**Kick-off memo: small pneumatic angular gripper**

Our dealers sell to builders of assembly machines and small robots. Many of those machines pick light parts where there is no room for jaws that slide apart. They need a small pneumatic two-jaw angular gripper.

**What it must do**
- Swing both jaws in step, from 2° inward to 20° outward of parallel.
- Close with 5.98 Nm, both jaws together, at 6 bar and at any angle. Supply is 4 to 8 bar from the customer's 5/2 valve.
- Make a stroke in 0.01 s with bare jaws.
- Keep closing with at least 0.8 Nm, both jaws together, if the air fails.
- Hold 0.9 kg by friction alone (coefficient 0.1, safety factor 2). Customers bolt on their own fingers with M4 screws; these reach up to 40 mm above the housing.
- Repeat within 0.05 mm.

**What it must fit**
- 45 x 45 mm in plan with the jaws parallel, 70 mm high and 250 g, without fingers and fittings.
- The adapter plates that dealers stock: four M4 screws on 24 mm (along the jaws' movement) by 33 mm, a 16 mm centring spigot 1.5 mm high, and a 3 mm pin 16 mm along and 10 mm across from the centre.
- M5 hose fittings to ISO 16030, or air through the plate, which we can drill to suit.
- Two optional 4 mm smooth-barrel inductive switches, reporting open and closed.

Use is indoors and dry; IP20 is enough. Dealers repair units with hand keys and a small press.

**Business**
We plan 1,000 a year at a works cost of €160. Our shop has sheet-metal work, welding, milling, 3D printing, turning, and flat and cylindrical grinding, but no wire erosion or profile grinding. Regular suppliers cover castings, mouldings, forgings, gears, springs, heat treatment and coatings.

## Design

## What the moment will hold

Each jaw gets 2.99 Nm. Holding 0.9 kg between two faces takes 0.9 × 9.81 × 2 / (2 × 0.1) = 88 N per finger, so the work may lie 2,990 / 88 = 34 mm from the pivot. Fingers that reach 40 mm above the housing lie beyond that. I design to the stated moment and report the payload by finger length. Strength has to hold at 8 bar: the lobes' contact pressure is worked out below, but jaws, rod screws and pins still have to be.

## One piston or two, and how it turns the jaws

| Option | At the brief's limits | Verdict |
|---|---|---|
| One central piston | 32 mm bore in a 40 mm body: 483 N on its full face at 6 bar | chosen |
| A piston per jaw | 45 mm less 4 mm walls and a 3 mm web leaves two 17 mm bores: 272 N; the jaws still need a link to keep step | too weak |
| Crossbar with two lobes in open forks | one moving piece between rod and jaws; lever 12.8 to 13.4 mm over the swing | chosen |
| Pinned links | larger bearing areas, but two links and four pins more | costs more |
| Toggle | strong only near one angle | the moment is wanted at every angle |

The pivots stand 15.5 mm from the centre, so that the 4.5 mm jaw uprights end flush with the body. The lobes lie 2.5 mm from the centre, which gives a 13 mm lever. The full 22° swing takes 4.96 mm of stroke. The stops stand 0.21 mm beyond each end, at 2.9° in and 20.9° out, because stops at the nominal ends would lose about 0.1° at each to the lobes' play. The piston thus travels 5.38 mm.

Closing air acts on the rod side: 0.6 × π/4 × (32² − 5.94²) = 466 N. The spring adds 115 N with the jaws parallel, so the moment is 581 × 13 = 7.55 Nm before friction. I estimate 49 N of seal drag at this pressure, and friction that cuts the effective lever to 11.4 mm. That leaves 6.1 Nm.

## Closing without air

A compression spring stands between piston and head, around the rod guide. It has 2.4 mm wire, 26 mm outside diameter, 2.5 active coils and 10.3 N/mm. It gives 108 N at the closed stop and 164 N at the open one. At 4 bar the opening air gives 322 N, so 158 N remains before friction; a much stronger spring would spoil opening at low pressure. Fully open, the spring is 2.3 mm off solid. It is shot-peened and preset, because its stress runs from 535 to 810 MPa; its fatigue life must be worked out once the wire's grade is fixed.

## Lobes and forks: the hardest-worked contact

The lower fork prongs are scalloped to let the rod pass, which leaves about 4.7 mm of contact line. At 8 bar with the jaws parallel each lobe carries (621 + 115) / 2 = 368 N, so the contact pressure is 0.418 × √(78 × 210,000 / 3) ≈ 980 MPa. It is about 1,000 MPa when gripping near the open end. Both sides must be hard.

The forks have flat sides, so the jaws can be hardened and then ground. The lobes are round, and we have no wire erosion or profile grinding to finish them after hardening. They are therefore milled in steel supplied at 450 HB and hard chromed. The finished lobes have 0.02 to 0.06 mm of play in the forks.

## Pivots that dealers can replace

Each jaw turns on a bought 5 mm hardened dowel, pressed into both 6 mm cheeks and locked by a set screw from above. Play on the pin is about 0.03 mm. A 0.2 mm shim takes up most of the side play. One jaw design serves both sides.

## Short housing, long guide

The rod guide hangs from the head into the piston's cup. This gives a guide 12.5 mm long, seal groove included, without adding height, and the guide's end is the opening stop. The closing stop is the cylinder floor.

The housing holds about 32 cm³ of metal: 90 g in aluminium, but 250 g in steel, which would use the whole allowance.

## Air without crossing the joint

Both M5 ports are in the cylinder. In the middle of a side the wall is only 4 mm, less than the 4.5 mm of full thread. The ports sit 10.7 mm to either side, where there is 8.1 mm of metal. One is low and one high, so they open outside the band that the piston seal sweeps. Two plugged M3 ports in the base serve the adapter plate. Hoses leave on one side, and switch cables at the front.

## Seeing open and closed

The switches look through the front cheek at the crossbar's end, 30 and 39 mm above the base. The stroke is centred between them, so nearly three quarters of one switch is covered at either stop. Slit sleeves clamp the switches without marking them.

## Pieces at 1,000 a year

Dies for the housing would still leave its close bores, threads and jaw slot to machine, so most pieces start from bar, the crossbar from wear plate and the spring from wire.

| Piece | Material | Process | What it asks of the shape |
|---|---|---|---|
| Cylinder | aluminium 7075-T6 | milled, fine-bored, hard anodised, bore polished | bore open at the top |
| Head | aluminium 7075-T6 | turned, milled, reamed, hard anodised | spigot and guide cut in one chucking |
| Jaw, 2 | alloy steel 42CrMo4 | milled, hardened, ground, blackened | straight, open fork |
| Piston | free-cutting steel 11SMnPb30 | turned, spring groove milled, blackened | round throughout |
| Rod | hardened shaft steel | cut, tapped, flats milled, ground | threads in the soft core |
| Crossbar | wear steel 450 HB | milled, hard chromed | both lobes cut in one clamping |
| Spring | spring steel | coiled, ends ground, peened, preset | closed ends |
| Switch sleeve, 2 | free-cutting steel 11SMnPb30 | turned, slit, blackened | plain tube |

Pins, shims, screws, the dowel, two quad rings, the O-ring and the port caps are bought. So are the parts that lie loose in the box: the check valve, two M5 screw plugs and two 3 x 1 mm O-rings. These aren't in the model yet.

## Building and repairing it

1. Fit the dowel and base plugs to the cylinder.
2. Screw the rod to the piston, fit the seal, and push the piston in. Stand the spring in its cup.
3. Fit the head's seals, switch sleeves and clamp screws. Press the head down against the spring and fit four M4 screws.
4. Lower the crossbar through the open slot and screw it to the rod. The cheeks hold it against the key.
5. Slide each jaw in from its end, add the shim, press the pin and lock it.

Before any repair, the check valve's hand vent must let the trapped closing air out. Jaws and crossbar come out without opening the air chamber. The threadlocker is a grade that a hand key undoes.

## Check against the brief

| Target | Verdict |
|---|---|
| Swing 2° in, 20° out | not shown yet: the stops leave 0.9° beyond each end, or 0.21 mm at the lobes; the play of lobes and pins takes 0.03 + 0.015 mm of it, which leaves 0.16 mm for the lengths from stop to fork; these must be held to 0.15 mm together, and the model sets no such tolerances so far |
| 5.98 Nm at 6 bar | to be tested: estimated 6.1 Nm greased with the jaws parallel, about the least over the swing, but about 5.5 Nm once the grease is gone. That is a miss: the lever must grow to at least 13 × 5.98 / 5.5 = 14.1 mm, which still fits 45 mm in plan, and the spring needs room for the longer stroke |
| 0.8 Nm without air | to be tested: estimated 0.9 Nm or more greased, about 0.8 Nm dry with the jaws parallel and slightly less at the closed stop, which the longer lever must mend too, with the spring's force kept |
| 0.9 kg with fingers to 40 mm | missed at full length: with the full moment at 6 bar, 0.9 kg up to 27 mm above the housing, 0.65 kg at 40 mm. Does the buyer accept this? If not, 2 × 88 N × 0.047 m = 8.3 Nm is needed. The plate's screws leave the bore little room to grow, so the lever must reach about 13 × 8.3 / 5.5 = 20 mm to hold it without grease too, and the buyer must allow 55 mm in plan; the stroke then grows by about 3 mm, more than the 2.3 mm that the spring has left, so spring and housing must be redrawn |
| 4 to 8 bar | to be tested; at 4 bar, 158 N is left for opening before friction |
| 0.01 s stroke | to be tested |
| 0.05 mm repeatability | to be tested |
| 45 x 45 x 70 mm | met: 41 x 40 mm over the shims' rims, 62 mm high |
| 250 g | met: 210 g |
| Adapter plate, M5 ports, M4 finger screws | met; the low port is 4.5 mm up, so a fitting over 9 mm across needs a plate that ends at the body; with air through the plate, two M5 screw plugs from the box shut the hose ports, and two O-rings from the box seal the base ports against the plate |
| Switches | fit met; switching points to be tested |
| IP20 | met: the open jaw slot is 12 mm wide, too narrow for the 12.5 mm probe; dirt can reach the forks |
| Repair with keys and a press | met; the rod also needs a 5 mm spanner |
| €160 | not costed: shop times and suppliers' prices have to be added up before release; served by bar stock, one jaw design, bought pins and the fork drive; the check valve in the box adds to it |

Other trade-offs: the moment has only about 2% in hand even when greased, so until the lever grows the forks need regular greasing. The lobes are softer than fully hardened ones, so an endurance test must show how they wear. The spring alone will not hold 0.9 kg by friction, so the work would fall when the air fails. A bought pilot-operated check valve, with a hand vent for repairs, therefore comes in the box. It goes into the closing line at the gripper, or at the plate if the air comes through that, and keeps the closing air in until the opening line's air releases it. The stroke has to be timed with it, and how long it holds the work has to be tested. The model that follows still has the 13 mm lever; its change and the buyer's answer on payload hold up the release. The stops have no damping, so heavy fingers need throttled air; trials must find the mass at which this starts.

design.py (build123d, millimetres) builds the pieces and their assembly, and ends with product, the parts list, where each made piece names the folder of its shop programs. Its other words: bodies: what moves as one, the first standing still; joins: how the copies of a body hold; joints: a tree, each at 0 in the pose drawn; stops: copies that meet at the end of a range; loops: pins that close a linkage; springs: their two ends; order: each copy with the way it comes from, and how far; show: about six seconds of the product at work; along: threaded on before the wire is fixed; yearly: how many are made in a year; spec: the ratings, loads, sizes and flows of such a product; drives: what moves each axis; tools: tool points with their payload; tolerances: datums, sizes and fits that matter, by piece.

FILE: design.py
"""Pneumatic two-jaw angular gripper, size 40, with a closing spring."""

from math import cos, radians, sin, sqrt, tan

from build123d import *


# Housing
BODY = 40  # square
CORNER = 2
EDGE = 0.3  # edge break, and the lead-in of holes
CYLINDER_H = 20
FLANGE_H = 7
HEAD_H = 23
CHEEKS_W = 24
CHEEK_CHAMFER = 1
SLOT_W = 12
SLOT_FLOOR = 5  # over the joint face
SCREW_X, SCREW_Y = 12, 16.5  # the rear pair mirrors the front
SCREW_D, SCREW_L, SCREW_HOLE = 4, 10, 4.5
SCREW_HEAD_D, SCREW_HEAD_H, SCREW_KEY, SCREW_RIBS = 7, 4, 3, 32
SCREW_THREAD = 8.5
NOTCH_W, NOTCH_DEPTH = 8, 4
DOWEL_AT = (16, 10)  # clocks the head; the base's locating bore lies under it
DOWEL_D, DOWEL_L, DOWEL_DEPTH = 2, 6, 3.5  # m6 in H7, shut in between two blind holes
DOWEL_HOLE, DOWEL_HOLE_DEPTH = 2.1, 3  # in the head

# Mounting face
MOUNT_THREAD = 8  # 4 x M4, in line with the housing screws
CENTRING_D, CENTRING_DEPTH = 16, 2  # H7
LOCATING_D, LOCATING_DEPTH = 3, 3.5  # H7, for an ISO 8734 dowel

# Air
PORT_D = 5  # ISO 16030 M5, for hose fittings with the full stud of 4
PORT_FULL, PORT_TAP_LEAD, PORT_RUNOUT = 4.5, 1.2, 1.2  # full thread, a form E tap's lead, and the flat-bottomed hole beyond it
PORT_Y = 10.7
OPEN_PORT_Z, CLOSE_PORT_Z = 4.5, 15.5  # each hole's end opens into the bore, 0.4 outside the band that the piston seal sweeps
AIRWAY_D, AIRWAY_DEPTH, AIRWAY_INSET = 2, 8.5, 1  # widens that opening
BASE_OPEN_AT, BASE_CLOSE_AT = (-13, 0), (-14.5, -11.5)  # M3 direct supply
RISER_DEPTH = 15  # from the base into the closing port
PLUG_D, PLUG_L, PLUG_THREAD, PLUG_DRILLED = 3, 2.5, 4.5, 5.5
RECESS_D, RECESS_DEPTH = 5, 0.65  # for an O-ring 3 x 1
CAP_D, CAP_T = 8, 1.2
# The cap's soft stem wedges in the crests of the port's thread; it is drawn tight on the major diameter
CAP_STEM_D, CAP_STEM_L, CAP_HOLLOW = 5.08, 3, 3.4

# Cylinder bore and the head's underside. The hard coat closes bore, rod guide and jaw slot by 0.03; what runs in them leaves that room.
BORE, FLOOR = 32, 3.5  # polished to Ra 0.4 after coating
BORE_LEAD, LEAD_ANGLE = 0.9, 30  # leads the seals in
SPIGOT_D, SPIGOT_L = 31.94, 3.5
ORING_CORD, ORING_GROOVE_D, ORING_GROOVE_W, ORING_LAND = 1.5, 29.6, 2, 0.6  # O-ring 29 x 1.5
QUAD, QUAD_GROOVE_W = 1.78, 2.15  # quad ring section
BOSS_D = 13
GUIDE_D = 6  # H7
ROD_GROOVE_D, ROD_GROOVE_LAND = 9, 1.5  # quad ring 6.07 x 1.78
SPRING_SEAT_D, SPRING_SEAT_DEPTH = 26.8, 3.6

# Piston, rod and spring
PISTON_D, PISTON_H, PISTON_FLOOR, PISTON_CHAMFER = 31.8, 6.6, 3.6, 1
PAD_D, PAD_H = 18, 0.4  # lands outside the centring bore, and lets the air under the piston
PISTON_GROOVE_D, PISTON_GROOVE_Z = 28.9, 2.7  # quad ring 28.3 x 1.78, squeezed 13%
SPRING_HUB_D, SPRING_SINK = 20.4, 2  # the spring's groove in the cup's floor
ROD_PILOT, ROD_EDGE = 1.5, 0.2
ROD_D, ROD_L, ROD_THREAD, ROD_DRILLED, ROD_LEAD = 5.94, 25.5, 7, 8.5, 0.5
ROD_FLATS, ROD_FLATS_L, ROD_FLATS_R = 4.94, 2.5, 3  # for a 5 mm spanner and the crossbar's pocket; their round run-out spares the rod seal
ROD_SCREW_D, ROD_SCREW_L, ROD_SCREW_HOLE = 3, 8, 3.4
SINK_D, SINK_UNDER = 6.72, 0.1  # ISO 10642 M3 head, and how deep it lies
# The spring has closed and ground ends and 10.3 N/mm: 108 N closed, 115 with the jaws parallel and 164 open, or 535 to 810 MPa.
# Open, it is 13.1 long and 2.3 off solid, where EN 13906-1 asks 2.2 for dynamic duty.
SPRING_WIRE, SPRING_D, SPRING_COILS, SPRING_FREE = 2.4, 26, 2.5, 29

# Crossbar. Its stroke is centred between the switch seats, so that its end covers nearly three quarters of a switch at either stop.
# With no wire machine or form grinder, the round lobes are finish-milled in pre-hardened steel and hard chromed
LOBE_D, LOBE_X = 5.94, 2.5  # the chrome adds 0.03
LOBE_BAND = [-0.03, 0.01]  # under and over, before the chrome: the lobes run in the ground forks
BAR_L, BAR_W, WAIST_R = 9, 11.6, 2  # clear of both cheeks
POCKET_L, POCKET_W, POCKET_R = 6.2, 5.2, 1.5  # keys the rod by its flats, and leaves the centring to the countersunk screw

# Jaws, from the pivot: +x outward
PIVOT_X, PIVOT_H = 15.5, 16  # PIVOT_H over the joint face
PIVOT_D = 5.04  # runs on the pin
JAW_W, JAW_T, JAW_TIP, JAW_HEEL = 11.72, 4.5, 26, 10
JAW_EDGE, JAW_CORNER = 0.4, 0.6
ARM_TOP, ARM_FLAT, ARM_FILLET = 5, 5.5, 3
ARM_L = 13.7  # both prongs end just past the lobe's line of contact, and leave the switches to the crossbar
CLOSED, OPEN_ANGLE = -2.9, 20.9  # outward of parallel, at the stops: 0.9 beyond the swing of -2 to 20, for play and tolerances; the arm's top lies level when the jaw is open
FORK_W, FORK_DROP, FORK_ROOT, FORK_R = 6, 3.5, 9.2, 2.6
CHIN_LAND, CHIN_ANGLE = 0.7, 45  # the lower prong is cut back, to clear the lower switch when the jaw is open
SCALLOP_R = 3.3  # lets the rod pass the lower prong
FINGER_HOLE, FINGER_PITCH, FINGER_FROM_TIP = 4.5, 9, 6  # for M4 finger screws
FINGER_BORE, FINGER_EDGE = 8, 0.2
FINGER_BORE_DEPTH, FINGER_BORE_R = 2.5, 0.5

# Pivot pins and switch seats
PIN_D, PIN_OVER, PIN_ROUND = 5, 0.01, 0.5  # ISO 8734, whose m6 lies over size
PIN_SEAT_D = 4.99  # a light press in both cheeks
PIN_SCREW_D, PIN_SCREW_L, PIN_SCREW_SINK = 3, 3, 0.5  # the left hole mirrors the right
SHIM_D, SHIM_T = 10, 0.2  # DIN 988, sets the jaw's side play; its rim stands out of the slot's end
SHIM_HOLE = 5.05
SEAT_D = 5
SEAT_DEPTH, SEAT_THROAT = 5.2, 4.2  # the shoulder keeps the sleeve out of the jaw slot
SEAT_LOW, SEAT_HIGH = 10, 19  # over the joint face
SLEEVE_D, SLEEVE_SLIT, SLEEVE_EDGE = 4.9, 1, 0.1
SLEEVE_INSET = 0.1
SWITCH_D = 4  # smooth-barrel inductive switch
CLAMP_D, CLAMP_L = 2.5, 2.5
# Seat height, lean from upright, entry diameter, and the thread's start from the seat's centre
CLAMPS = [(SEAT_LOW, -34, 3.3, 7), (SEAT_HIGH, 55, 2.6, 5.05)]

TAP_DRILL = {2.5: 2.05, 3: 2.5, 4: 3.3, 5: 4.2}
POINT = tan(radians(31))  # height of a 118 degree drill point over its radius
REAM_STOCK, REAM_RUNOUT = 0.1, 0.7

# Worked out
HALF = BODY / 2
CHEEK_Y = (CHEEKS_W + SLOT_W) / 4
SCREWS = [(sx * SCREW_X, sy * SCREW_Y) for sx, sy in ((1, 1), (-1, 1), (-1, -1), (1, -1))]
PORTS = [(PORT_Y, OPEN_PORT_Z), (-PORT_Y, CLOSE_PORT_Z)]
FINGER_HOLES = [JAW_TIP - FINGER_FROM_TIP, JAW_TIP - FINGER_FROM_TIP - FINGER_PITCH]
PORT_THREAD = PORT_FULL + PORT_TAP_LEAD
PORT_DRILLED = PORT_THREAD + PORT_RUNOUT
AIRWAYS = [(PORT_Y - AIRWAY_INSET, OPEN_PORT_Z), (AIRWAY_INSET - PORT_Y, CLOSE_PORT_Z)]
SLEEVE_L = SEAT_DEPTH - SLEEVE_INSET
PIVOT_Z = CYLINDER_H + PIVOT_H
LEVER = PIVOT_X - LOBE_X


def bar_height(angle):
    """Of the lobes' centres, with the jaws so many degrees outward of parallel."""
    return PIVOT_Z + LEVER * tan(radians(angle)) - FORK_DROP / cos(radians(angle))


BAR_Z = bar_height(CLOSED)
STROKE = round(bar_height(OPEN_ANGLE) - BAR_Z, 2)
GRIP_LIFT = bar_height(0) - BAR_Z
SWING = OPEN_ANGLE - CLOSED
CUP_Z = FLOOR + PISTON_FLOOR
BOSS_L = CYLINDER_H - CUP_Z - STROKE  # the boss stops the piston
SPRING_Z = CUP_Z - SPRING_SINK
SPRING_L = CYLINDER_H + SPRING_SEAT_DEPTH - SPRING_Z
ROD_Z = CUP_Z - ROD_PILOT
BAR_SEAT = BAR_Z - ROD_Z - ROD_L  # the rod's end under the lobes' centres
WAIST = sqrt((LOBE_D / 2 + WAIST_R) ** 2 - LOBE_X**2) - WAIST_R  # half its thickness
BAR_SCREW_TOP = WAIST - SINK_UNDER
ON_FLOOR = (Align.CENTER, Align.CENTER, Align.MIN)
HANGING = (Align.CENTER, Align.CENTER, Align.MAX)


def turned(points):
    """A solid of revolution about z through (radius, z) points."""
    with BuildPart(mode=Mode.PRIVATE) as solid:
        with BuildSketch(Plane.XZ):
            Polygon(*points, align=None)
        revolve(axis=Axis.Z)
    return solid.part


def drilled(d, depth, lead=0, point=True):
    """A hole down from z = 0, with its lead-in and the drill's point."""
    r = d / 2
    mouth = [(r + lead, 0), (r, -lead)] if lead else [(r, 0)]
    return turned([(0, 0), *mouth, (r, -depth), (0, -depth - r * POINT * point)])


def tapped(d, thread, depth, lead=EDGE):
    """A thread at its major diameter, and the tap drill's hole."""
    return drilled(d, thread, lead, point=False) + drilled(TAP_DRILL[d], depth)


def reamed(d, depth):
    """A blind reamed hole, and the pilot drill's run-out."""
    return drilled(d, depth, EDGE, point=False) + drilled(d - REAM_STOCK, depth + REAM_RUNOUT)


def mouth(d, lead=EDGE):
    """The lead-in of a hole that opens up at z = 0."""
    return turned([(0, 0), (d / 2 + lead, 0), (0, -d / 2 - lead)])


def footprint():
    with BuildSketch(mode=Mode.PRIVATE) as plan:
        Rectangle(BODY, BODY)
        chamfer(plan.vertices(), CORNER)
    return plan.sketch


def under(x, y, z=0):
    return Location((x, y, z), (180, 0, 0))


def at_port(y, z):
    return Location((-HALF, y, z), (0, -90, 0))


def facing_front(x, y, z):
    return Location((x, y, z), (90, 0, 0))


def facing_rear(x, y, z):
    return Location((x, y, z), (-90, 0, 0))


def on_clamp_axis(seat, lean, out):
    """A place on a clamp screw's axis in the head, so far out from its seat's centre."""
    return Location((0, -CHEEK_Y, seat), (0, lean, 0)) * Location((0, 0, out))


def make_cylinder():
    lead_r = BORE / 2 + BORE_LEAD * tan(radians(LEAD_ANGLE))
    plan = footprint()
    chamber = turned([(0, FLOOR), (BORE / 2, FLOOR), (BORE / 2, CYLINDER_H - BORE_LEAD), (lead_r, CYLINDER_H), (0, CYLINDER_H)])
    screw_hole = tapped(SCREW_D, SCREW_THREAD, CYLINDER_H)
    mount_hole = drilled(SCREW_D, MOUNT_THREAD, EDGE, point=False)
    dowel_hole = reamed(DOWEL_D, DOWEL_DEPTH)
    centring = drilled(CENTRING_D, CENTRING_DEPTH, EDGE, point=False)
    locating = reamed(LOCATING_D, LOCATING_DEPTH)
    hose_port = drilled(PORT_D, PORT_THREAD, EDGE, point=False) + drilled(TAP_DRILL[PORT_D], PORT_DRILLED, point=False)
    airway = drilled(AIRWAY_D, AIRWAY_DEPTH, point=False)
    base_port = tapped(PLUG_D, PLUG_THREAD, PLUG_DRILLED, 0) + drilled(RECESS_D, RECESS_DEPTH, point=False)
    riser = drilled(AIRWAY_D, RISER_DEPTH)
    with BuildPart() as cylinder:
        extrude(plan, amount=CYLINDER_H)
        levels = cylinder.edges().group_by(Axis.Z)
        chamfer(levels[0] + levels[-1], EDGE)
        add(chamber, mode=Mode.SUBTRACT)
        with Locations([(x, y, CYLINDER_H) for x, y in SCREWS]):
            add(screw_hole, mode=Mode.SUBTRACT)
        with Locations((*DOWEL_AT, CYLINDER_H)):
            add(dowel_hole, mode=Mode.SUBTRACT)
        # Mounting face
        with Locations([under(x, y) for x, y in SCREWS]):
            add(mount_hole, mode=Mode.SUBTRACT)
        with Locations(under(0, 0)):
            add(centring, mode=Mode.SUBTRACT)
        with Locations(under(*DOWEL_AT)):
            add(locating, mode=Mode.SUBTRACT)
        # Air: the low port opens the jaws and the high one closes them; each has a twin in the base
        with Locations([at_port(y, z) for y, z in PORTS]):
            add(hose_port, mode=Mode.SUBTRACT)
        with Locations([at_port(y, z) for y, z in AIRWAYS]):
            add(airway, mode=Mode.SUBTRACT)
        with Locations(under(*BASE_OPEN_AT), under(*BASE_CLOSE_AT)):
            add(base_port, mode=Mode.SUBTRACT)
        with Locations(under(*BASE_CLOSE_AT)):
            add(riser, mode=Mode.SUBTRACT)
    return cylinder.part


def make_head():
    """z = 0 is the joint face."""
    outer, inner, spigot, groove = CHEEKS_W / 2, SLOT_W / 2, SPIGOT_D / 2, ORING_GROOVE_D / 2
    plan = footprint()
    underside = turned([
        (0, 0), (spigot, 0), (spigot, -ORING_LAND), (groove, -ORING_LAND), (groove, -ORING_LAND - ORING_GROOVE_W),
        (spigot, -ORING_LAND - ORING_GROOVE_W), (spigot, -SPIGOT_L + EDGE), (spigot - EDGE, -SPIGOT_L),
        (BOSS_D / 2, -SPIGOT_L), (BOSS_D / 2, -BOSS_L + EDGE), (BOSS_D / 2 - EDGE, -BOSS_L), (0, -BOSS_L)])
    spring_seat = turned([
        (BOSS_D / 2, -SPIGOT_L), (SPRING_SEAT_D / 2 + EDGE, -SPIGOT_L), (SPRING_SEAT_D / 2, -SPIGOT_L + EDGE),
        (SPRING_SEAT_D / 2, SPRING_SEAT_DEPTH), (BOSS_D / 2, SPRING_SEAT_DEPTH)])
    guide = drilled(GUIDE_D, BOSS_L + SLOT_FLOOR, EDGE, point=False)
    dowel_hole = drilled(DOWEL_HOLE, DOWEL_HOLE_DEPTH, EDGE)
    pivot_mouth = mouth(PIN_SEAT_D)
    switch_seat = drilled(SEAT_D, SEAT_DEPTH, EDGE, point=False) + drilled(SEAT_THROAT, outer - inner, point=False)
    pin_screw_hole = drilled(PIN_SCREW_D, HEAD_H - PIVOT_H, PIN_SCREW_SINK, point=False)
    with BuildPart() as head:
        extrude(plan, amount=HEAD_H)
        chamfer(head.edges().group_by(Axis.Z)[0], EDGE)
        # Flange, cheeks and jaw slot
        with BuildSketch(Plane.YZ) as section:
            Rectangle(BODY, FLANGE_H, align=(Align.CENTER, Align.MIN))
            Rectangle(CHEEKS_W, HEAD_H, align=(Align.CENTER, Align.MIN))
            with Locations((0, SLOT_FLOOR)):
                Rectangle(SLOT_W, HEAD_H, align=(Align.CENTER, Align.MIN), mode=Mode.SUBTRACT)
            chamfer([v for v in section.vertices() if v.Y > HEAD_H - 1 or (abs(v.X) > outer + 1 and v.Y > 1)], EDGE)
        extrude(amount=HALF, both=True, mode=Mode.INTERSECT)
        with BuildSketch(Plane.XZ) as front:
            Rectangle(BODY, HEAD_H, align=(Align.CENTER, Align.MIN))
            chamfer(front.vertices().group_by(Axis.Y)[-1], CHEEK_CHAMFER)
        extrude(amount=HALF, both=True, mode=Mode.INTERSECT)
        # Spigot, spring seat, rod guide and its seal groove
        add(underside)
        add(spring_seat, mode=Mode.SUBTRACT)
        with Locations(under(0, 0, -BOSS_L)):
            add(guide, mode=Mode.SUBTRACT)
        with Locations((0, 0, -BOSS_L + ROD_GROOVE_LAND)):
            Cylinder(ROD_GROOVE_D / 2, QUAD_GROOVE_W, align=ON_FLOOR, mode=Mode.SUBTRACT)
        with Locations(under(*DOWEL_AT)):
            add(dowel_hole, mode=Mode.SUBTRACT)
        # Housing screws, in notches that open to the front and the rear
        with BuildSketch(Plane.XY.offset(FLANGE_H)):
            with GridLocations(2 * SCREW_X, BODY, 2, 2):
                SlotCenterToCenter(BODY - 2 * SCREW_Y, NOTCH_W, rotation=90)
        extrude(amount=-NOTCH_DEPTH, mode=Mode.SUBTRACT)
        with Locations(SCREWS):
            Cylinder(SCREW_HOLE / 2, FLANGE_H, align=ON_FLOOR, mode=Mode.SUBTRACT)
        # Pivot bores, with their set screws in the rear cheek
        for x in (-PIVOT_X, PIVOT_X):
            with Locations(facing_front(x, 0, PIVOT_H)):
                Cylinder(PIN_SEAT_D / 2, CHEEKS_W, mode=Mode.SUBTRACT)
            with Locations(facing_front(x, -outer, PIVOT_H), facing_rear(x, outer, PIVOT_H)):
                add(pivot_mouth, mode=Mode.SUBTRACT)
            with Locations((x, CHEEK_Y, HEAD_H)):
                add(pin_screw_hole, mode=Mode.SUBTRACT)
        # Stepped switch seats in the front cheek, each with a slanted clamp screw
        for seat, lean, entry, start in CLAMPS:
            with Locations(facing_front(0, -outer, seat)):
                add(switch_seat, mode=Mode.SUBTRACT)
            with Locations(on_clamp_axis(seat, lean, start)):
                Cylinder(CLAMP_D / 2, start, align=HANGING, mode=Mode.SUBTRACT)
                Cylinder(entry / 2, HEAD_H, align=ON_FLOOR, mode=Mode.SUBTRACT)
    return head.part


def jaw_outline(fork_w=FORK_W):
    """The jaw's side, in x and z from the pivot."""
    slope = tan(radians(OPEN_ANGLE))
    upper, lower = -FORK_DROP + fork_w / 2, -FORK_DROP - fork_w / 2
    chin = -FORK_DROP - FORK_W / 2 - CHIN_LAND
    with BuildSketch(mode=Mode.PRIVATE) as side:
        Polygon(
            (JAW_T, -JAW_HEEL), (JAW_T, JAW_TIP), (0, JAW_TIP), (0, ARM_TOP), (-ARM_FLAT, ARM_TOP),
            (-ARM_L, ARM_TOP - (ARM_L - ARM_FLAT) * slope), (-ARM_L, upper), (-FORK_ROOT, upper), (-FORK_ROOT, lower),
            (-ARM_L, lower), (-ARM_L, chin), (-ARM_L + (JAW_HEEL + chin) * tan(radians(CHIN_ANGLE)), -JAW_HEEL), align=None)

        def corners(*points):
            return [side.vertices().sort_by_distance(p)[0] for p in points]

        fillet(corners((0, ARM_TOP)), ARM_FILLET)
        fillet(corners((-FORK_ROOT, upper), (-FORK_ROOT, lower)), FORK_R)
        chamfer(corners((JAW_T, -JAW_HEEL), (JAW_T, JAW_TIP), (0, JAW_TIP)), JAW_CORNER)
        chamfer(corners((-ARM_L, upper), (-ARM_L, lower)), EDGE)
    return side.sketch


def scallop_axis():
    """The rod's axis when the jaw is open; its origin is level with the lower prong's tip."""
    tip = ARM_L * sin(radians(OPEN_ANGLE)) - (FORK_DROP + FORK_W / 2) * cos(radians(OPEN_ANGLE))
    return Rot(0, -OPEN_ANGLE, 0) * Pos(-PIVOT_X, 0, tip)


def make_jaw():
    """The right jaw as it stands when parallel, about its pivot."""
    side = Plane.XZ * jaw_outline()
    pivot_mouth, finger_mouth = mouth(PIVOT_D), mouth(FINGER_HOLE, FINGER_EDGE)
    with BuildPart() as finger_hole:
        Cylinder(FINGER_BORE / 2, FINGER_BORE_DEPTH, align=HANGING)
        fillet(finger_hole.edges().sort_by(Axis.Z)[0], FINGER_BORE_R)
        Cylinder(FINGER_HOLE / 2, JAW_T, align=HANGING)
        add(drilled(FINGER_BORE, 2 * EDGE, EDGE, point=False))
    with BuildPart() as jaw:
        extrude(side, amount=JAW_W / 2, both=True)
        flanks = jaw.faces().filter_by(Axis.Y)
        chamfer(flanks.edges(), JAW_EDGE)
        with Locations(facing_front(0, 0, 0)):
            Cylinder(PIVOT_D / 2, JAW_W, mode=Mode.SUBTRACT)
        with Locations(facing_front(0, -JAW_W / 2, 0), facing_rear(0, JAW_W / 2, 0)):
            add(pivot_mouth, mode=Mode.SUBTRACT)
        with Locations([Location((JAW_T, 0, z), (0, 90, 0)) for z in FINGER_HOLES]):
            add(finger_hole.part, mode=Mode.SUBTRACT)
        with Locations([Location((0, 0, z), (0, -90, 0)) for z in FINGER_HOLES]):
            add(finger_mouth, mode=Mode.SUBTRACT)
        with Locations(scallop_axis()):
            Cylinder(SCALLOP_R, JAW_HEEL, align=HANGING, mode=Mode.SUBTRACT)
    return jaw.part


def make_piston():
    """z = 0 is the pad that lands on the cylinder's floor."""
    r, groove, cup = PISTON_D / 2, PISTON_GROOVE_D / 2, SPRING_SEAT_D / 2
    with BuildPart() as piston:
        with BuildSketch(Plane.XZ):
            Polygon(
                (0, 0), (PAD_D / 2, 0), (PAD_D / 2 + PAD_H, PAD_H), (r - PISTON_CHAMFER, PAD_H), (r, PAD_H + PISTON_CHAMFER),
                (r, PISTON_GROOVE_Z), (groove, PISTON_GROOVE_Z), (groove, PISTON_GROOVE_Z + QUAD_GROOVE_W), (r, PISTON_GROOVE_Z + QUAD_GROOVE_W),
                (r, PISTON_H - PISTON_CHAMFER), (r - PISTON_CHAMFER, PISTON_H), (cup + EDGE, PISTON_H), (cup, PISTON_H - EDGE),
                (cup, PISTON_FLOOR), (GUIDE_D / 2 + ROD_EDGE, PISTON_FLOOR), (GUIDE_D / 2, PISTON_FLOOR - ROD_EDGE),
                (GUIDE_D / 2, PISTON_FLOOR - ROD_PILOT), (0, PISTON_FLOOR - ROD_PILOT), align=None)
        revolve(axis=Axis.Z)
        with BuildSketch(Plane.XY.offset(PISTON_FLOOR)):
            Circle(cup)
            Circle(SPRING_HUB_D / 2, mode=Mode.SUBTRACT)
        extrude(amount=-SPRING_SINK, mode=Mode.SUBTRACT)
        with Locations(under(0, 0)):
            CounterSinkHole(ROD_SCREW_HOLE / 2, SINK_D / 2 + SINK_UNDER, PISTON_H, 90)
    return piston.part


def make_rod():
    screw_hole = tapped(ROD_SCREW_D, ROD_THREAD, ROD_DRILLED, ROD_EDGE)
    r, flat, lead = ROD_D / 2, ROD_FLATS / 2, ROD_LEAD * tan(radians(LEAD_ANGLE))
    with BuildPart() as rod:
        with BuildSketch(Plane.XZ):
            Polygon((0, 0), (r - ROD_EDGE, 0), (r, ROD_EDGE), (r, ROD_L - ROD_LEAD), (r - lead, ROD_L), (0, ROD_L), align=None)
        revolve(axis=Axis.Z)
        # Two flats at the crossbar's end, with the same lead-in
        with BuildSketch(Plane.YZ):
            with Locations((flat + ROD_FLATS_R, ROD_L)):
                SlotCenterToCenter(2 * ROD_FLATS_L, 2 * ROD_FLATS_R, rotation=90)
            Polygon((flat - lead, ROD_L), (flat, ROD_L - ROD_LEAD), (r, ROD_L - ROD_LEAD), (r, ROD_L), align=None)
            mirror(about=Plane.YZ)
        extrude(amount=r, both=True, mode=Mode.SUBTRACT)
        with Locations((0, 0, ROD_L), under(0, 0)):
            add(screw_hole, mode=Mode.SUBTRACT)
    return rod.part


def bar_outline(waist_r=WAIST_R):
    """Two lobes with flat ends and a waist between them, in x and z."""
    centre = sqrt((LOBE_D / 2 + waist_r) ** 2 - LOBE_X**2)
    blend = waist_r / (waist_r + LOBE_D / 2)
    with BuildSketch(mode=Mode.PRIVATE) as side:
        Rectangle(2 * LOBE_X * blend, 2 * centre * (1 - blend))
        with Locations((-LOBE_X, 0), (LOBE_X, 0)):
            Circle(LOBE_D / 2)
        with Locations((0, centre), (0, -centre)):
            Circle(waist_r, mode=Mode.SUBTRACT)
        Rectangle(BAR_L, 2 * LOBE_D, mode=Mode.INTERSECT)
    return side.sketch


def make_crossbar():
    side = Plane.XZ * bar_outline()
    with BuildPart() as bar:
        extrude(side, amount=BAR_W / 2, both=True)
        with BuildSketch(Plane.XY.offset(-BAR_SEAT)):
            RectangleRounded(POCKET_L, POCKET_W, POCKET_R)
        extrude(amount=-LOBE_D, mode=Mode.SUBTRACT)
        with Locations((0, 0, LOBE_D / 2)):
            CounterSinkHole(ROD_SCREW_HOLE / 2, SINK_D / 2 + LOBE_D / 2 - BAR_SCREW_TOP, LOBE_D, 90)
    return bar.part


def make_switch_sleeve():
    """Down from its outer face at z = 0; the slit lies toward -y."""
    with BuildPart() as sleeve:
        Cylinder(SLEEVE_D / 2, SLEEVE_L, align=HANGING)
        Hole(SWITCH_D / 2)
        chamfer(sleeve.edges().filter_by(GeomType.CIRCLE), SLEEVE_EDGE)
        Box(SLEEVE_SLIT, SLEEVE_D, SLEEVE_L, align=(Align.CENTER, Align.MAX, Align.MAX), mode=Mode.SUBTRACT)
    return sleeve.part


def make_spring():
    with BuildPart() as spring:
        with BuildSketch():
            Circle(SPRING_D / 2)
            Circle(SPRING_D / 2 - SPRING_WIRE, mode=Mode.SUBTRACT)
        extrude(amount=SPRING_L)
    return spring.part


# Bought parts


def make_housing_screw():
    """ISO 4762 M4, with a knurled head."""
    with BuildPart() as screw:
        Cylinder(SCREW_HEAD_D / 2, SCREW_HEAD_H, align=ON_FLOOR)
        fillet(screw.edges().sort_by(Axis.Z)[-1], 0.4)
        Cylinder(SCREW_D / 2, SCREW_L, align=HANGING)
        chamfer(screw.edges().sort_by(Axis.Z)[0], 0.45)
        with BuildSketch(Plane.XY.offset(SCREW_HEAD_H)):
            RegularPolygon(SCREW_KEY / 2, 6, major_radius=False)
        extrude(amount=-2.2, mode=Mode.SUBTRACT)
        with BuildSketch():
            with PolarLocations(SCREW_HEAD_D / 2, SCREW_RIBS):
                Rectangle(0.08, 0.08, rotation=45)
        extrude(amount=SCREW_HEAD_H - 0.7, mode=Mode.SUBTRACT)
    return screw.part


def make_rod_screw():
    """ISO 10642 M3."""
    r = ROD_SCREW_D / 2
    with BuildPart() as screw:
        with BuildSketch(Plane.XZ):
            Polygon((0, 0), (SINK_D / 2, 0), (r, r - SINK_D / 2), (r, 0.3 - ROD_SCREW_L), (r - 0.3, -ROD_SCREW_L), (0, -ROD_SCREW_L), align=None)
        revolve(axis=Axis.Z)
        with BuildSketch():
            RegularPolygon(1, 6, major_radius=False)
        extrude(amount=-1.3, mode=Mode.SUBTRACT)
    return screw.part


def set_screw(d, length, key):
    """ISO 4026, down from its top face."""
    with BuildPart() as screw:
        Cylinder(d / 2, length, align=HANGING)
        chamfer(screw.edges().sort_by(Axis.Z)[0], 0.12 * d)
        with BuildSketch():
            RegularPolygon(key / 2, 6, major_radius=False)
        extrude(amount=-0.39 * length, mode=Mode.SUBTRACT)
    return screw.part


def make_pin_screw():
    return set_screw(PIN_SCREW_D, PIN_SCREW_L, 1.5)


def make_clamp_screw():
    return set_screw(CLAMP_D, CLAMP_L, 1.3)


def make_base_plug():
    return set_screw(PLUG_D, PLUG_L, 1.5)


def make_pivot_pin():
    """ISO 8734, along z about its middle."""
    with BuildPart() as pin:
        Cylinder((PIN_D + PIN_OVER) / 2, CHEEKS_W)
        fillet(pin.edges().filter_by(GeomType.CIRCLE), PIN_ROUND)
    return pin.part


def make_shim():
    """DIN 988."""
    with BuildPart() as shim:
        Cylinder(SHIM_D / 2, SHIM_T, align=HANGING)
        Hole(SHIM_HOLE / 2)
    return shim.part


def make_dowel():
    """ISO 2338."""
    with BuildPart() as dowel:
        Cylinder(DOWEL_D / 2, DOWEL_L, align=ON_FLOOR)
        chamfer(dowel.edges().filter_by(GeomType.CIRCLE), 0.2)
    return dowel.part


def quad_ring(middle_d):
    """Four lips round a square core, at its fitted diameter and with its free section."""
    lip = QUAD / 4.5
    with BuildPart() as ring:
        with BuildSketch(Plane.XZ):
            with Locations((middle_d / 2, 0)):
                Rectangle(0.78 * QUAD, 0.78 * QUAD)
                with GridLocations(QUAD - 2 * lip, QUAD - 2 * lip, 2, 2):
                    Circle(lip)
        revolve(axis=Axis.Z)
    return ring.part


def make_piston_seal():
    return quad_ring((BORE + PISTON_GROOVE_D) / 2)


def make_rod_seal():
    return quad_ring((ROD_D + ROD_GROOVE_D) / 2)


def make_housing_seal():
    with BuildPart() as ring:
        Torus((BORE + ORING_GROOVE_D) / 4, ORING_CORD / 2)
    return ring.part


def make_shipping_cap():
    """A hollow plug for an M5 port; its flange lies on z = 0."""
    with BuildPart() as cap:
        Cylinder(CAP_D / 2, CAP_T, align=ON_FLOOR)
        fillet(cap.edges().sort_by(Axis.Z)[-1], EDGE)
        Cylinder(CAP_STEM_D / 2, CAP_STEM_L, align=HANGING)
        chamfer(cap.edges().sort_by(Axis.Z)[0], 0.5)
        Cylinder(CAP_HOLLOW / 2, CAP_STEM_L, align=HANGING, mode=Mode.SUBTRACT)
    return cap.part


if __name__ == "__main__":
    jaw, pin, shim, sleeve = make_jaw(), make_pivot_pin(), make_shim(), make_switch_sleeve()
    housing_screw, rod_screw, cap = make_housing_screw(), make_rod_screw(), make_shipping_cap()
    pin_screw, clamp_screw, base_plug = make_pin_screw(), make_clamp_screw(), make_base_plug()
    on_cylinder = Pos(0, 0, CYLINDER_H)
    behind_shim = Pos(0, SHIM_T / 2, 0)
    jaw_place = Location((PIVOT_X, 0, PIVOT_Z), (0, CLOSED, 0))
    pin_screw_z = PIVOT_Z + (PIN_D + PIN_OVER) / 2 + PIN_SCREW_L
    assembly = Compound(children=[
        Location() * make_cylinder(),  # Cylinder-1
        on_cylinder * make_head(),  # Head-1
        behind_shim * jaw_place * jaw,  # Jaw-1
        behind_shim * Rot(0, 0, 180) * jaw_place * jaw,  # Jaw-2
        *[facing_front(x, 0, PIVOT_Z) * pin for x in (PIVOT_X, -PIVOT_X)],  # Pivot pin
        *[facing_front(x, -SLOT_W / 2, PIVOT_Z) * shim for x in (PIVOT_X, -PIVOT_X)],  # Shim
        Pos(0, 0, FLOOR) * make_piston(),  # Piston-1
        Pos(0, 0, ROD_Z) * make_rod(),  # Rod-1
        Pos(0, 0, BAR_Z) * make_crossbar(),  # Crossbar-1
        Pos(0, 0, SPRING_Z) * make_spring(),  # Spring-1
        *[facing_front(0, SLEEVE_INSET - CHEEKS_W / 2, CYLINDER_H + z) * sleeve for z in (SEAT_LOW, SEAT_HIGH)],  # Switch sleeve
        *[Pos(x, y, CYLINDER_H + FLANGE_H - NOTCH_DEPTH) * housing_screw for x, y in SCREWS],  # Housing screw
        under(0, 0, FLOOR + SINK_UNDER) * rod_screw,  # Rod screw-1
        Pos(0, 0, BAR_Z + BAR_SCREW_TOP) * rod_screw,  # Rod screw-2
        *[Pos(x, CHEEK_Y, pin_screw_z) * pin_screw for x in (PIVOT_X, -PIVOT_X)],  # Pin screw
        *[on_cylinder * on_clamp_axis(seat, lean, SLEEVE_D / 2 + CLAMP_L) * clamp_screw for seat, lean, _, _ in CLAMPS],  # Clamp screw
        *[under(x, y, RECESS_DEPTH) * base_plug for x, y in (BASE_OPEN_AT, BASE_CLOSE_AT)],  # Base plug
        Pos(*DOWEL_AT, CYLINDER_H - DOWEL_DEPTH) * make_dowel(),  # Dowel-1
        Pos(0, 0, FLOOR + PISTON_GROOVE_Z + QUAD_GROOVE_W / 2) * make_piston_seal(),  # Piston seal-1
        Pos(0, 0, CYLINDER_H - BOSS_L + ROD_GROOVE_LAND + QUAD_GROOVE_W / 2) * make_rod_seal(),  # Rod seal-1
        Pos(0, 0, CYLINDER_H - ORING_LAND - ORING_GROOVE_W / 2) * make_housing_seal(),  # Housing seal-1
        *[at_port(y, z) * cap for y, z in PORTS],  # Shipping cap
    ])

UP, DOWN, FRONT, LEFT = [0, 0, 1], [0, 0, -1], [0, -1, 0], [-1, 0, 0]
OLIVE = "#625e46 anodised aluminium"
FORK_WAY = {side: [side * cos(radians(CLOSED)), 0, -sin(radians(CLOSED))] for side in (1, -1)}

product = {
    "name": "Pneumatic two-jaw angular gripper, size 40",
    "yearly": 1000,
    "pieces": {
        "Cylinder": {"folder": "cylinder", "material": "aluminium 7075-T6", "finish": OLIVE},
        "Head": {"folder": "head", "material": "aluminium 7075-T6", "finish": OLIVE},
        "Jaw": {"folder": "jaw", "material": "alloy steel 42CrMo4", "finish": "#1e1e21 blackened steel"},
        "Piston": {"folder": "piston", "material": "free-cutting steel 11SMnPb30", "finish": "blackened steel"},
        "Rod": {"folder": "rod", "material": "hardened shaft steel", "finish": "steel"},
        "Crossbar": {"folder": "crossbar", "material": "wear steel 450 HB", "finish": "chrome"},
        "Spring": {"folder": "spring", "material": "spring steel", "finish": "dark grey phosphated steel"},
        "Switch sleeve": {"folder": "switch_sleeve", "material": "free-cutting steel 11SMnPb30", "finish": "blackened steel"},
        "Pivot pin": {"bought": f"hardened and ground dowel pin ISO 8734 {PIN_D} m6 x {CHEEKS_W}", "material": "bearing steel 100Cr6", "finish": "#7b777c steel"},
        "Shim": {"bought": f"shim washer DIN 988 {PIN_D} x {SHIM_D} x {SHIM_T}", "material": "spring steel", "finish": "steel"},
        "Housing screw": {"bought": f"ISO4762 M{SCREW_D}x{SCREW_L}", "finish": "blackened steel"},
        "Rod screw": {"bought": f"ISO10642 M{ROD_SCREW_D}x{ROD_SCREW_L}", "finish": "blackened steel"},
        "Pin screw": {"bought": f"ISO4026 M{PIN_SCREW_D}x{PIN_SCREW_L}", "finish": "blackened steel"},
        "Clamp screw": {"bought": f"ISO4026 M{CLAMP_D}x{CLAMP_L}", "finish": "blackened steel"},
        "Base plug": {"bought": f"ISO4026 M{PLUG_D}x{PLUG_L}", "finish": "blackened steel"},
        "Dowel": {"bought": f"ISO2338 {DOWEL_D}x{DOWEL_L}"},
        "Piston seal": {"bought": "quad ring seal 28.3 x 1.78 NBR 70", "material": "rubber NBR", "finish": "black rubber"},
        "Rod seal": {"bought": "quad ring seal 6.07 x 1.78 NBR 70", "material": "rubber NBR", "finish": "black rubber"},
        "Housing seal": {"bought": "ORING 29x1.5", "material": "rubber NBR", "finish": "black rubber"},
        "Shipping cap": {"bought": "push-in protective plug for an M5 port", "material": "LDPE", "finish": "#aebd5c plastic"},
    },
    "bodies": {
        "housing": ["Cylinder-1", "Head-1"],
        "piston": ["Piston-1", "Rod-1", "Crossbar-1", "Rod screw-1", "Rod screw-2", "Piston seal-1"],
        "right jaw": ["Jaw-1"],
        "left jaw": ["Jaw-2"],
    },
    "joins": [
        *[[f"Shipping cap-{k}", "Cylinder-1", "press"] for k in (1, 2)],
        *[[f"Pivot pin-{k}", "Head-1", "press"] for k in (1, 2)],
        # Anaerobic sealant on the rod's end face and under the screw's head shuts the hole through the piston
        ["Rod-1", "Piston-1", "glue"],
        ["Rod screw-1", "Piston-1", "glue"],
        # Medium threadlocker, which a key undoes
        *[[f"Rod screw-{k}", "Rod-1", "glue"] for k in (1, 2)],
        *[[f"Pin screw-{k}", "Head-1", "glue"] for k in (1, 2)],
        *[[f"Base plug-{k}", "Cylinder-1", "glue"] for k in (1, 2)],  # anaerobic thread sealant
    ],
    "joints": [
        {"name": "stroke", "type": "slide", "on": "housing", "moves": "piston", "at": [0, 0, BAR_Z], "axis": UP, "range": [0, STROKE]},
        {"name": "right swing", "type": "hinge", "on": "housing", "moves": "right jaw", "at": [PIVOT_X, 0, PIVOT_Z], "axis": [0, 1, 0], "range": [0, SWING]},
        {"name": "left swing", "type": "hinge", "on": "housing", "moves": "left jaw", "at": [-PIVOT_X, 0, PIVOT_Z], "axis": FRONT, "range": [0, SWING]},
    ],
    "loops": [
        {"between": ["right jaw", "piston"], "type": "slot", "at": [LOBE_X, 0, BAR_Z], "axis": [0, 1, 0], "along": FORK_WAY[1]},
        {"between": ["left jaw", "piston"], "type": "slot", "at": [-LOBE_X, 0, BAR_Z], "axis": [0, 1, 0], "along": FORK_WAY[-1]},
    ],
    "stops": [
        {"joint": "stroke", "at": 0, "between": ["Piston-1", "Cylinder-1"]},
        {"joint": "stroke", "at": STROKE, "between": ["Piston-1", "Head-1"]},
    ],
    "springs": [{"copy": "Spring-1", "from": ["piston", [0, 0, SPRING_Z]], "to": ["housing", [0, 0, SPRING_Z + SPRING_L]]}],
    # No electrics: a 5/2 valve outside feeds the two M5 ports with 4 to 8 bar, and the optional switches bring their own cables.
    # Air on the ring side of the piston closes with 466 N at 6 bar and 621 N at 8, and the spring adds to it; a stroke takes 0.01 s.
    # Less the seals' drag and the friction of lobes and pins, both jaws close with 6.1 N m at 6 bar, and with 0.97 by the spring alone.
    "drives": [{"joint": "stroke", "by": ["Cylinder-1", "Piston-1"], "rated": 466, "peak": 621, "speed": round(STROKE / 0.01)}],
    "tools": [{"on": "Jaw-1", "at": [PIVOT_X, 0, PIVOT_Z + JAW_TIP], "payload_kg": 0.9}],
    # Bore, rod and seals get a film of pneumatic seal grease; lobes, forks, pins, shims and jaw flanks get molybdenum disulphide grease.
    "order": [
        {"put": ["Cylinder-1"]},
        {"put": ["Dowel-1"], "from": UP, "travel": 10},
        {"put": ["Base plug-1", "Base plug-2"], "from": DOWN, "travel": 10},
        {"group": "piston", "steps": [
            {"put": ["Piston-1"]},
            {"put": ["Rod-1"], "from": UP, "travel": 10},
            {"put": ["Rod screw-1"], "from": DOWN, "travel": 15},  # the rod is held by its flats
            {"put": ["Piston seal-1"], "from": UP, "travel": 30}]},
        {"put": ["@piston"], "from": UP, "travel": 25},  # flats to the front and the rear
        {"put": ["Spring-1"], "from": UP, "travel": 30},
        {"group": "head", "steps": [
            {"put": ["Head-1"]},
            {"put": ["Rod seal-1"], "from": DOWN, "travel": 10},
            {"put": ["Housing seal-1"], "from": DOWN, "travel": 12},
            {"put": ["Switch sleeve-1", "Switch sleeve-2"], "from": FRONT, "travel": 20},
            *[{"put": [f"Clamp screw-{k}"], "from": [sin(radians(lean)), 0, cos(radians(lean))], "travel": 25} for k, (_, lean, _, _) in enumerate(CLAMPS, 1)]]},
        {"put": ["@head"], "from": UP, "travel": 30},  # a press holds it down against the spring until the screws are in
        {"put": [f"Housing screw-{k}" for k in (1, 3, 2, 4)], "from": UP, "travel": 35},
        {"put": ["Crossbar-1"], "from": UP, "travel": 20},
        {"put": ["Rod screw-2"], "from": UP, "travel": 20},  # the cheeks hold the crossbar against the key, and its pocket holds the rod
        {"put": ["Jaw-1"], "from": FORK_WAY[1], "travel": 25},
        {"put": ["Jaw-2"], "from": FORK_WAY[-1], "travel": 25},
        {"put": ["Shim-1", "Shim-2"], "from": UP, "travel": 35},  # grease holds them until the pins are in
        {"put": ["Pivot pin-1", "Pivot pin-2"], "from": FRONT, "travel": 35},  # a flat ram presses them in until it meets the cheek
        {"put": ["Pin screw-1", "Pin screw-2"], "from": UP, "travel": 30},
        {"put": ["Shipping cap-1", "Shipping cap-2"], "from": LEFT, "travel": 10},
    ],
    "show": [
        {"move": {"stroke": STROKE}, "seconds": 1.5},
        {"move": {"stroke": 0}, "seconds": 1.5},
        {"move": {"stroke": STROKE}, "seconds": 0.7},
        {"move": {"stroke": GRIP_LIFT}, "seconds": 0.7},
        {"move": {"stroke": STROKE}, "seconds": 0.7},
        {"move": {"stroke": 0}, "seconds": 0.9},
    ],
    "tolerances": {
        "Crossbar": {"general": "ISO 2768-mK", "features": [
            {"at": [x, (BAR_W + POCKET_W) / 4, -LOBE_D / 2], "size": LOBE_BAND} for x in (LOBE_X, -LOBE_X)]},
    },
    "spec": {
        "grams": 210,
        "ip": 20,
        "mates": [["Cylinder-1", "M5"], ["Cylinder-1", "M4"]],
        # Both jaws share the piston's 466 N and the spring's force, and close with 5.98 N m together; each is listed alone
        "work": [
            {"drive": "stroke", "by": "fluid", "out": "right swing", "travel": 22, "newtons": 2990, "rated": 466},
            {"drive": "stroke", "by": "fluid", "out": "left swing", "travel": 22, "newtons": 2990, "rated": 466},
        ],
        "loads": [{"in": "Cylinder-1", "bar": 8}, {"joint": "right swing", "newton_metres": 2.99}, {"joint": "left swing", "newton_metres": 2.99}],
        # Each way ends in its chamber and vents back through the same port; the shipping caps come off for the hoses
        "flows": [
            {"of": "air", "bar": 8, "in": [-HALF + PORT_FULL, PORT_Y, OPEN_PORT_Z], "out": [0, (PAD_D + BORE) / 4, FLOOR + PAD_H / 2]},
            {"of": "air", "bar": 8, "in": [-HALF + PORT_FULL, -PORT_Y, CLOSE_PORT_Z], "out": [0, -BORE / 2 + 2, CLOSE_PORT_Z]},
        ],
    },
}
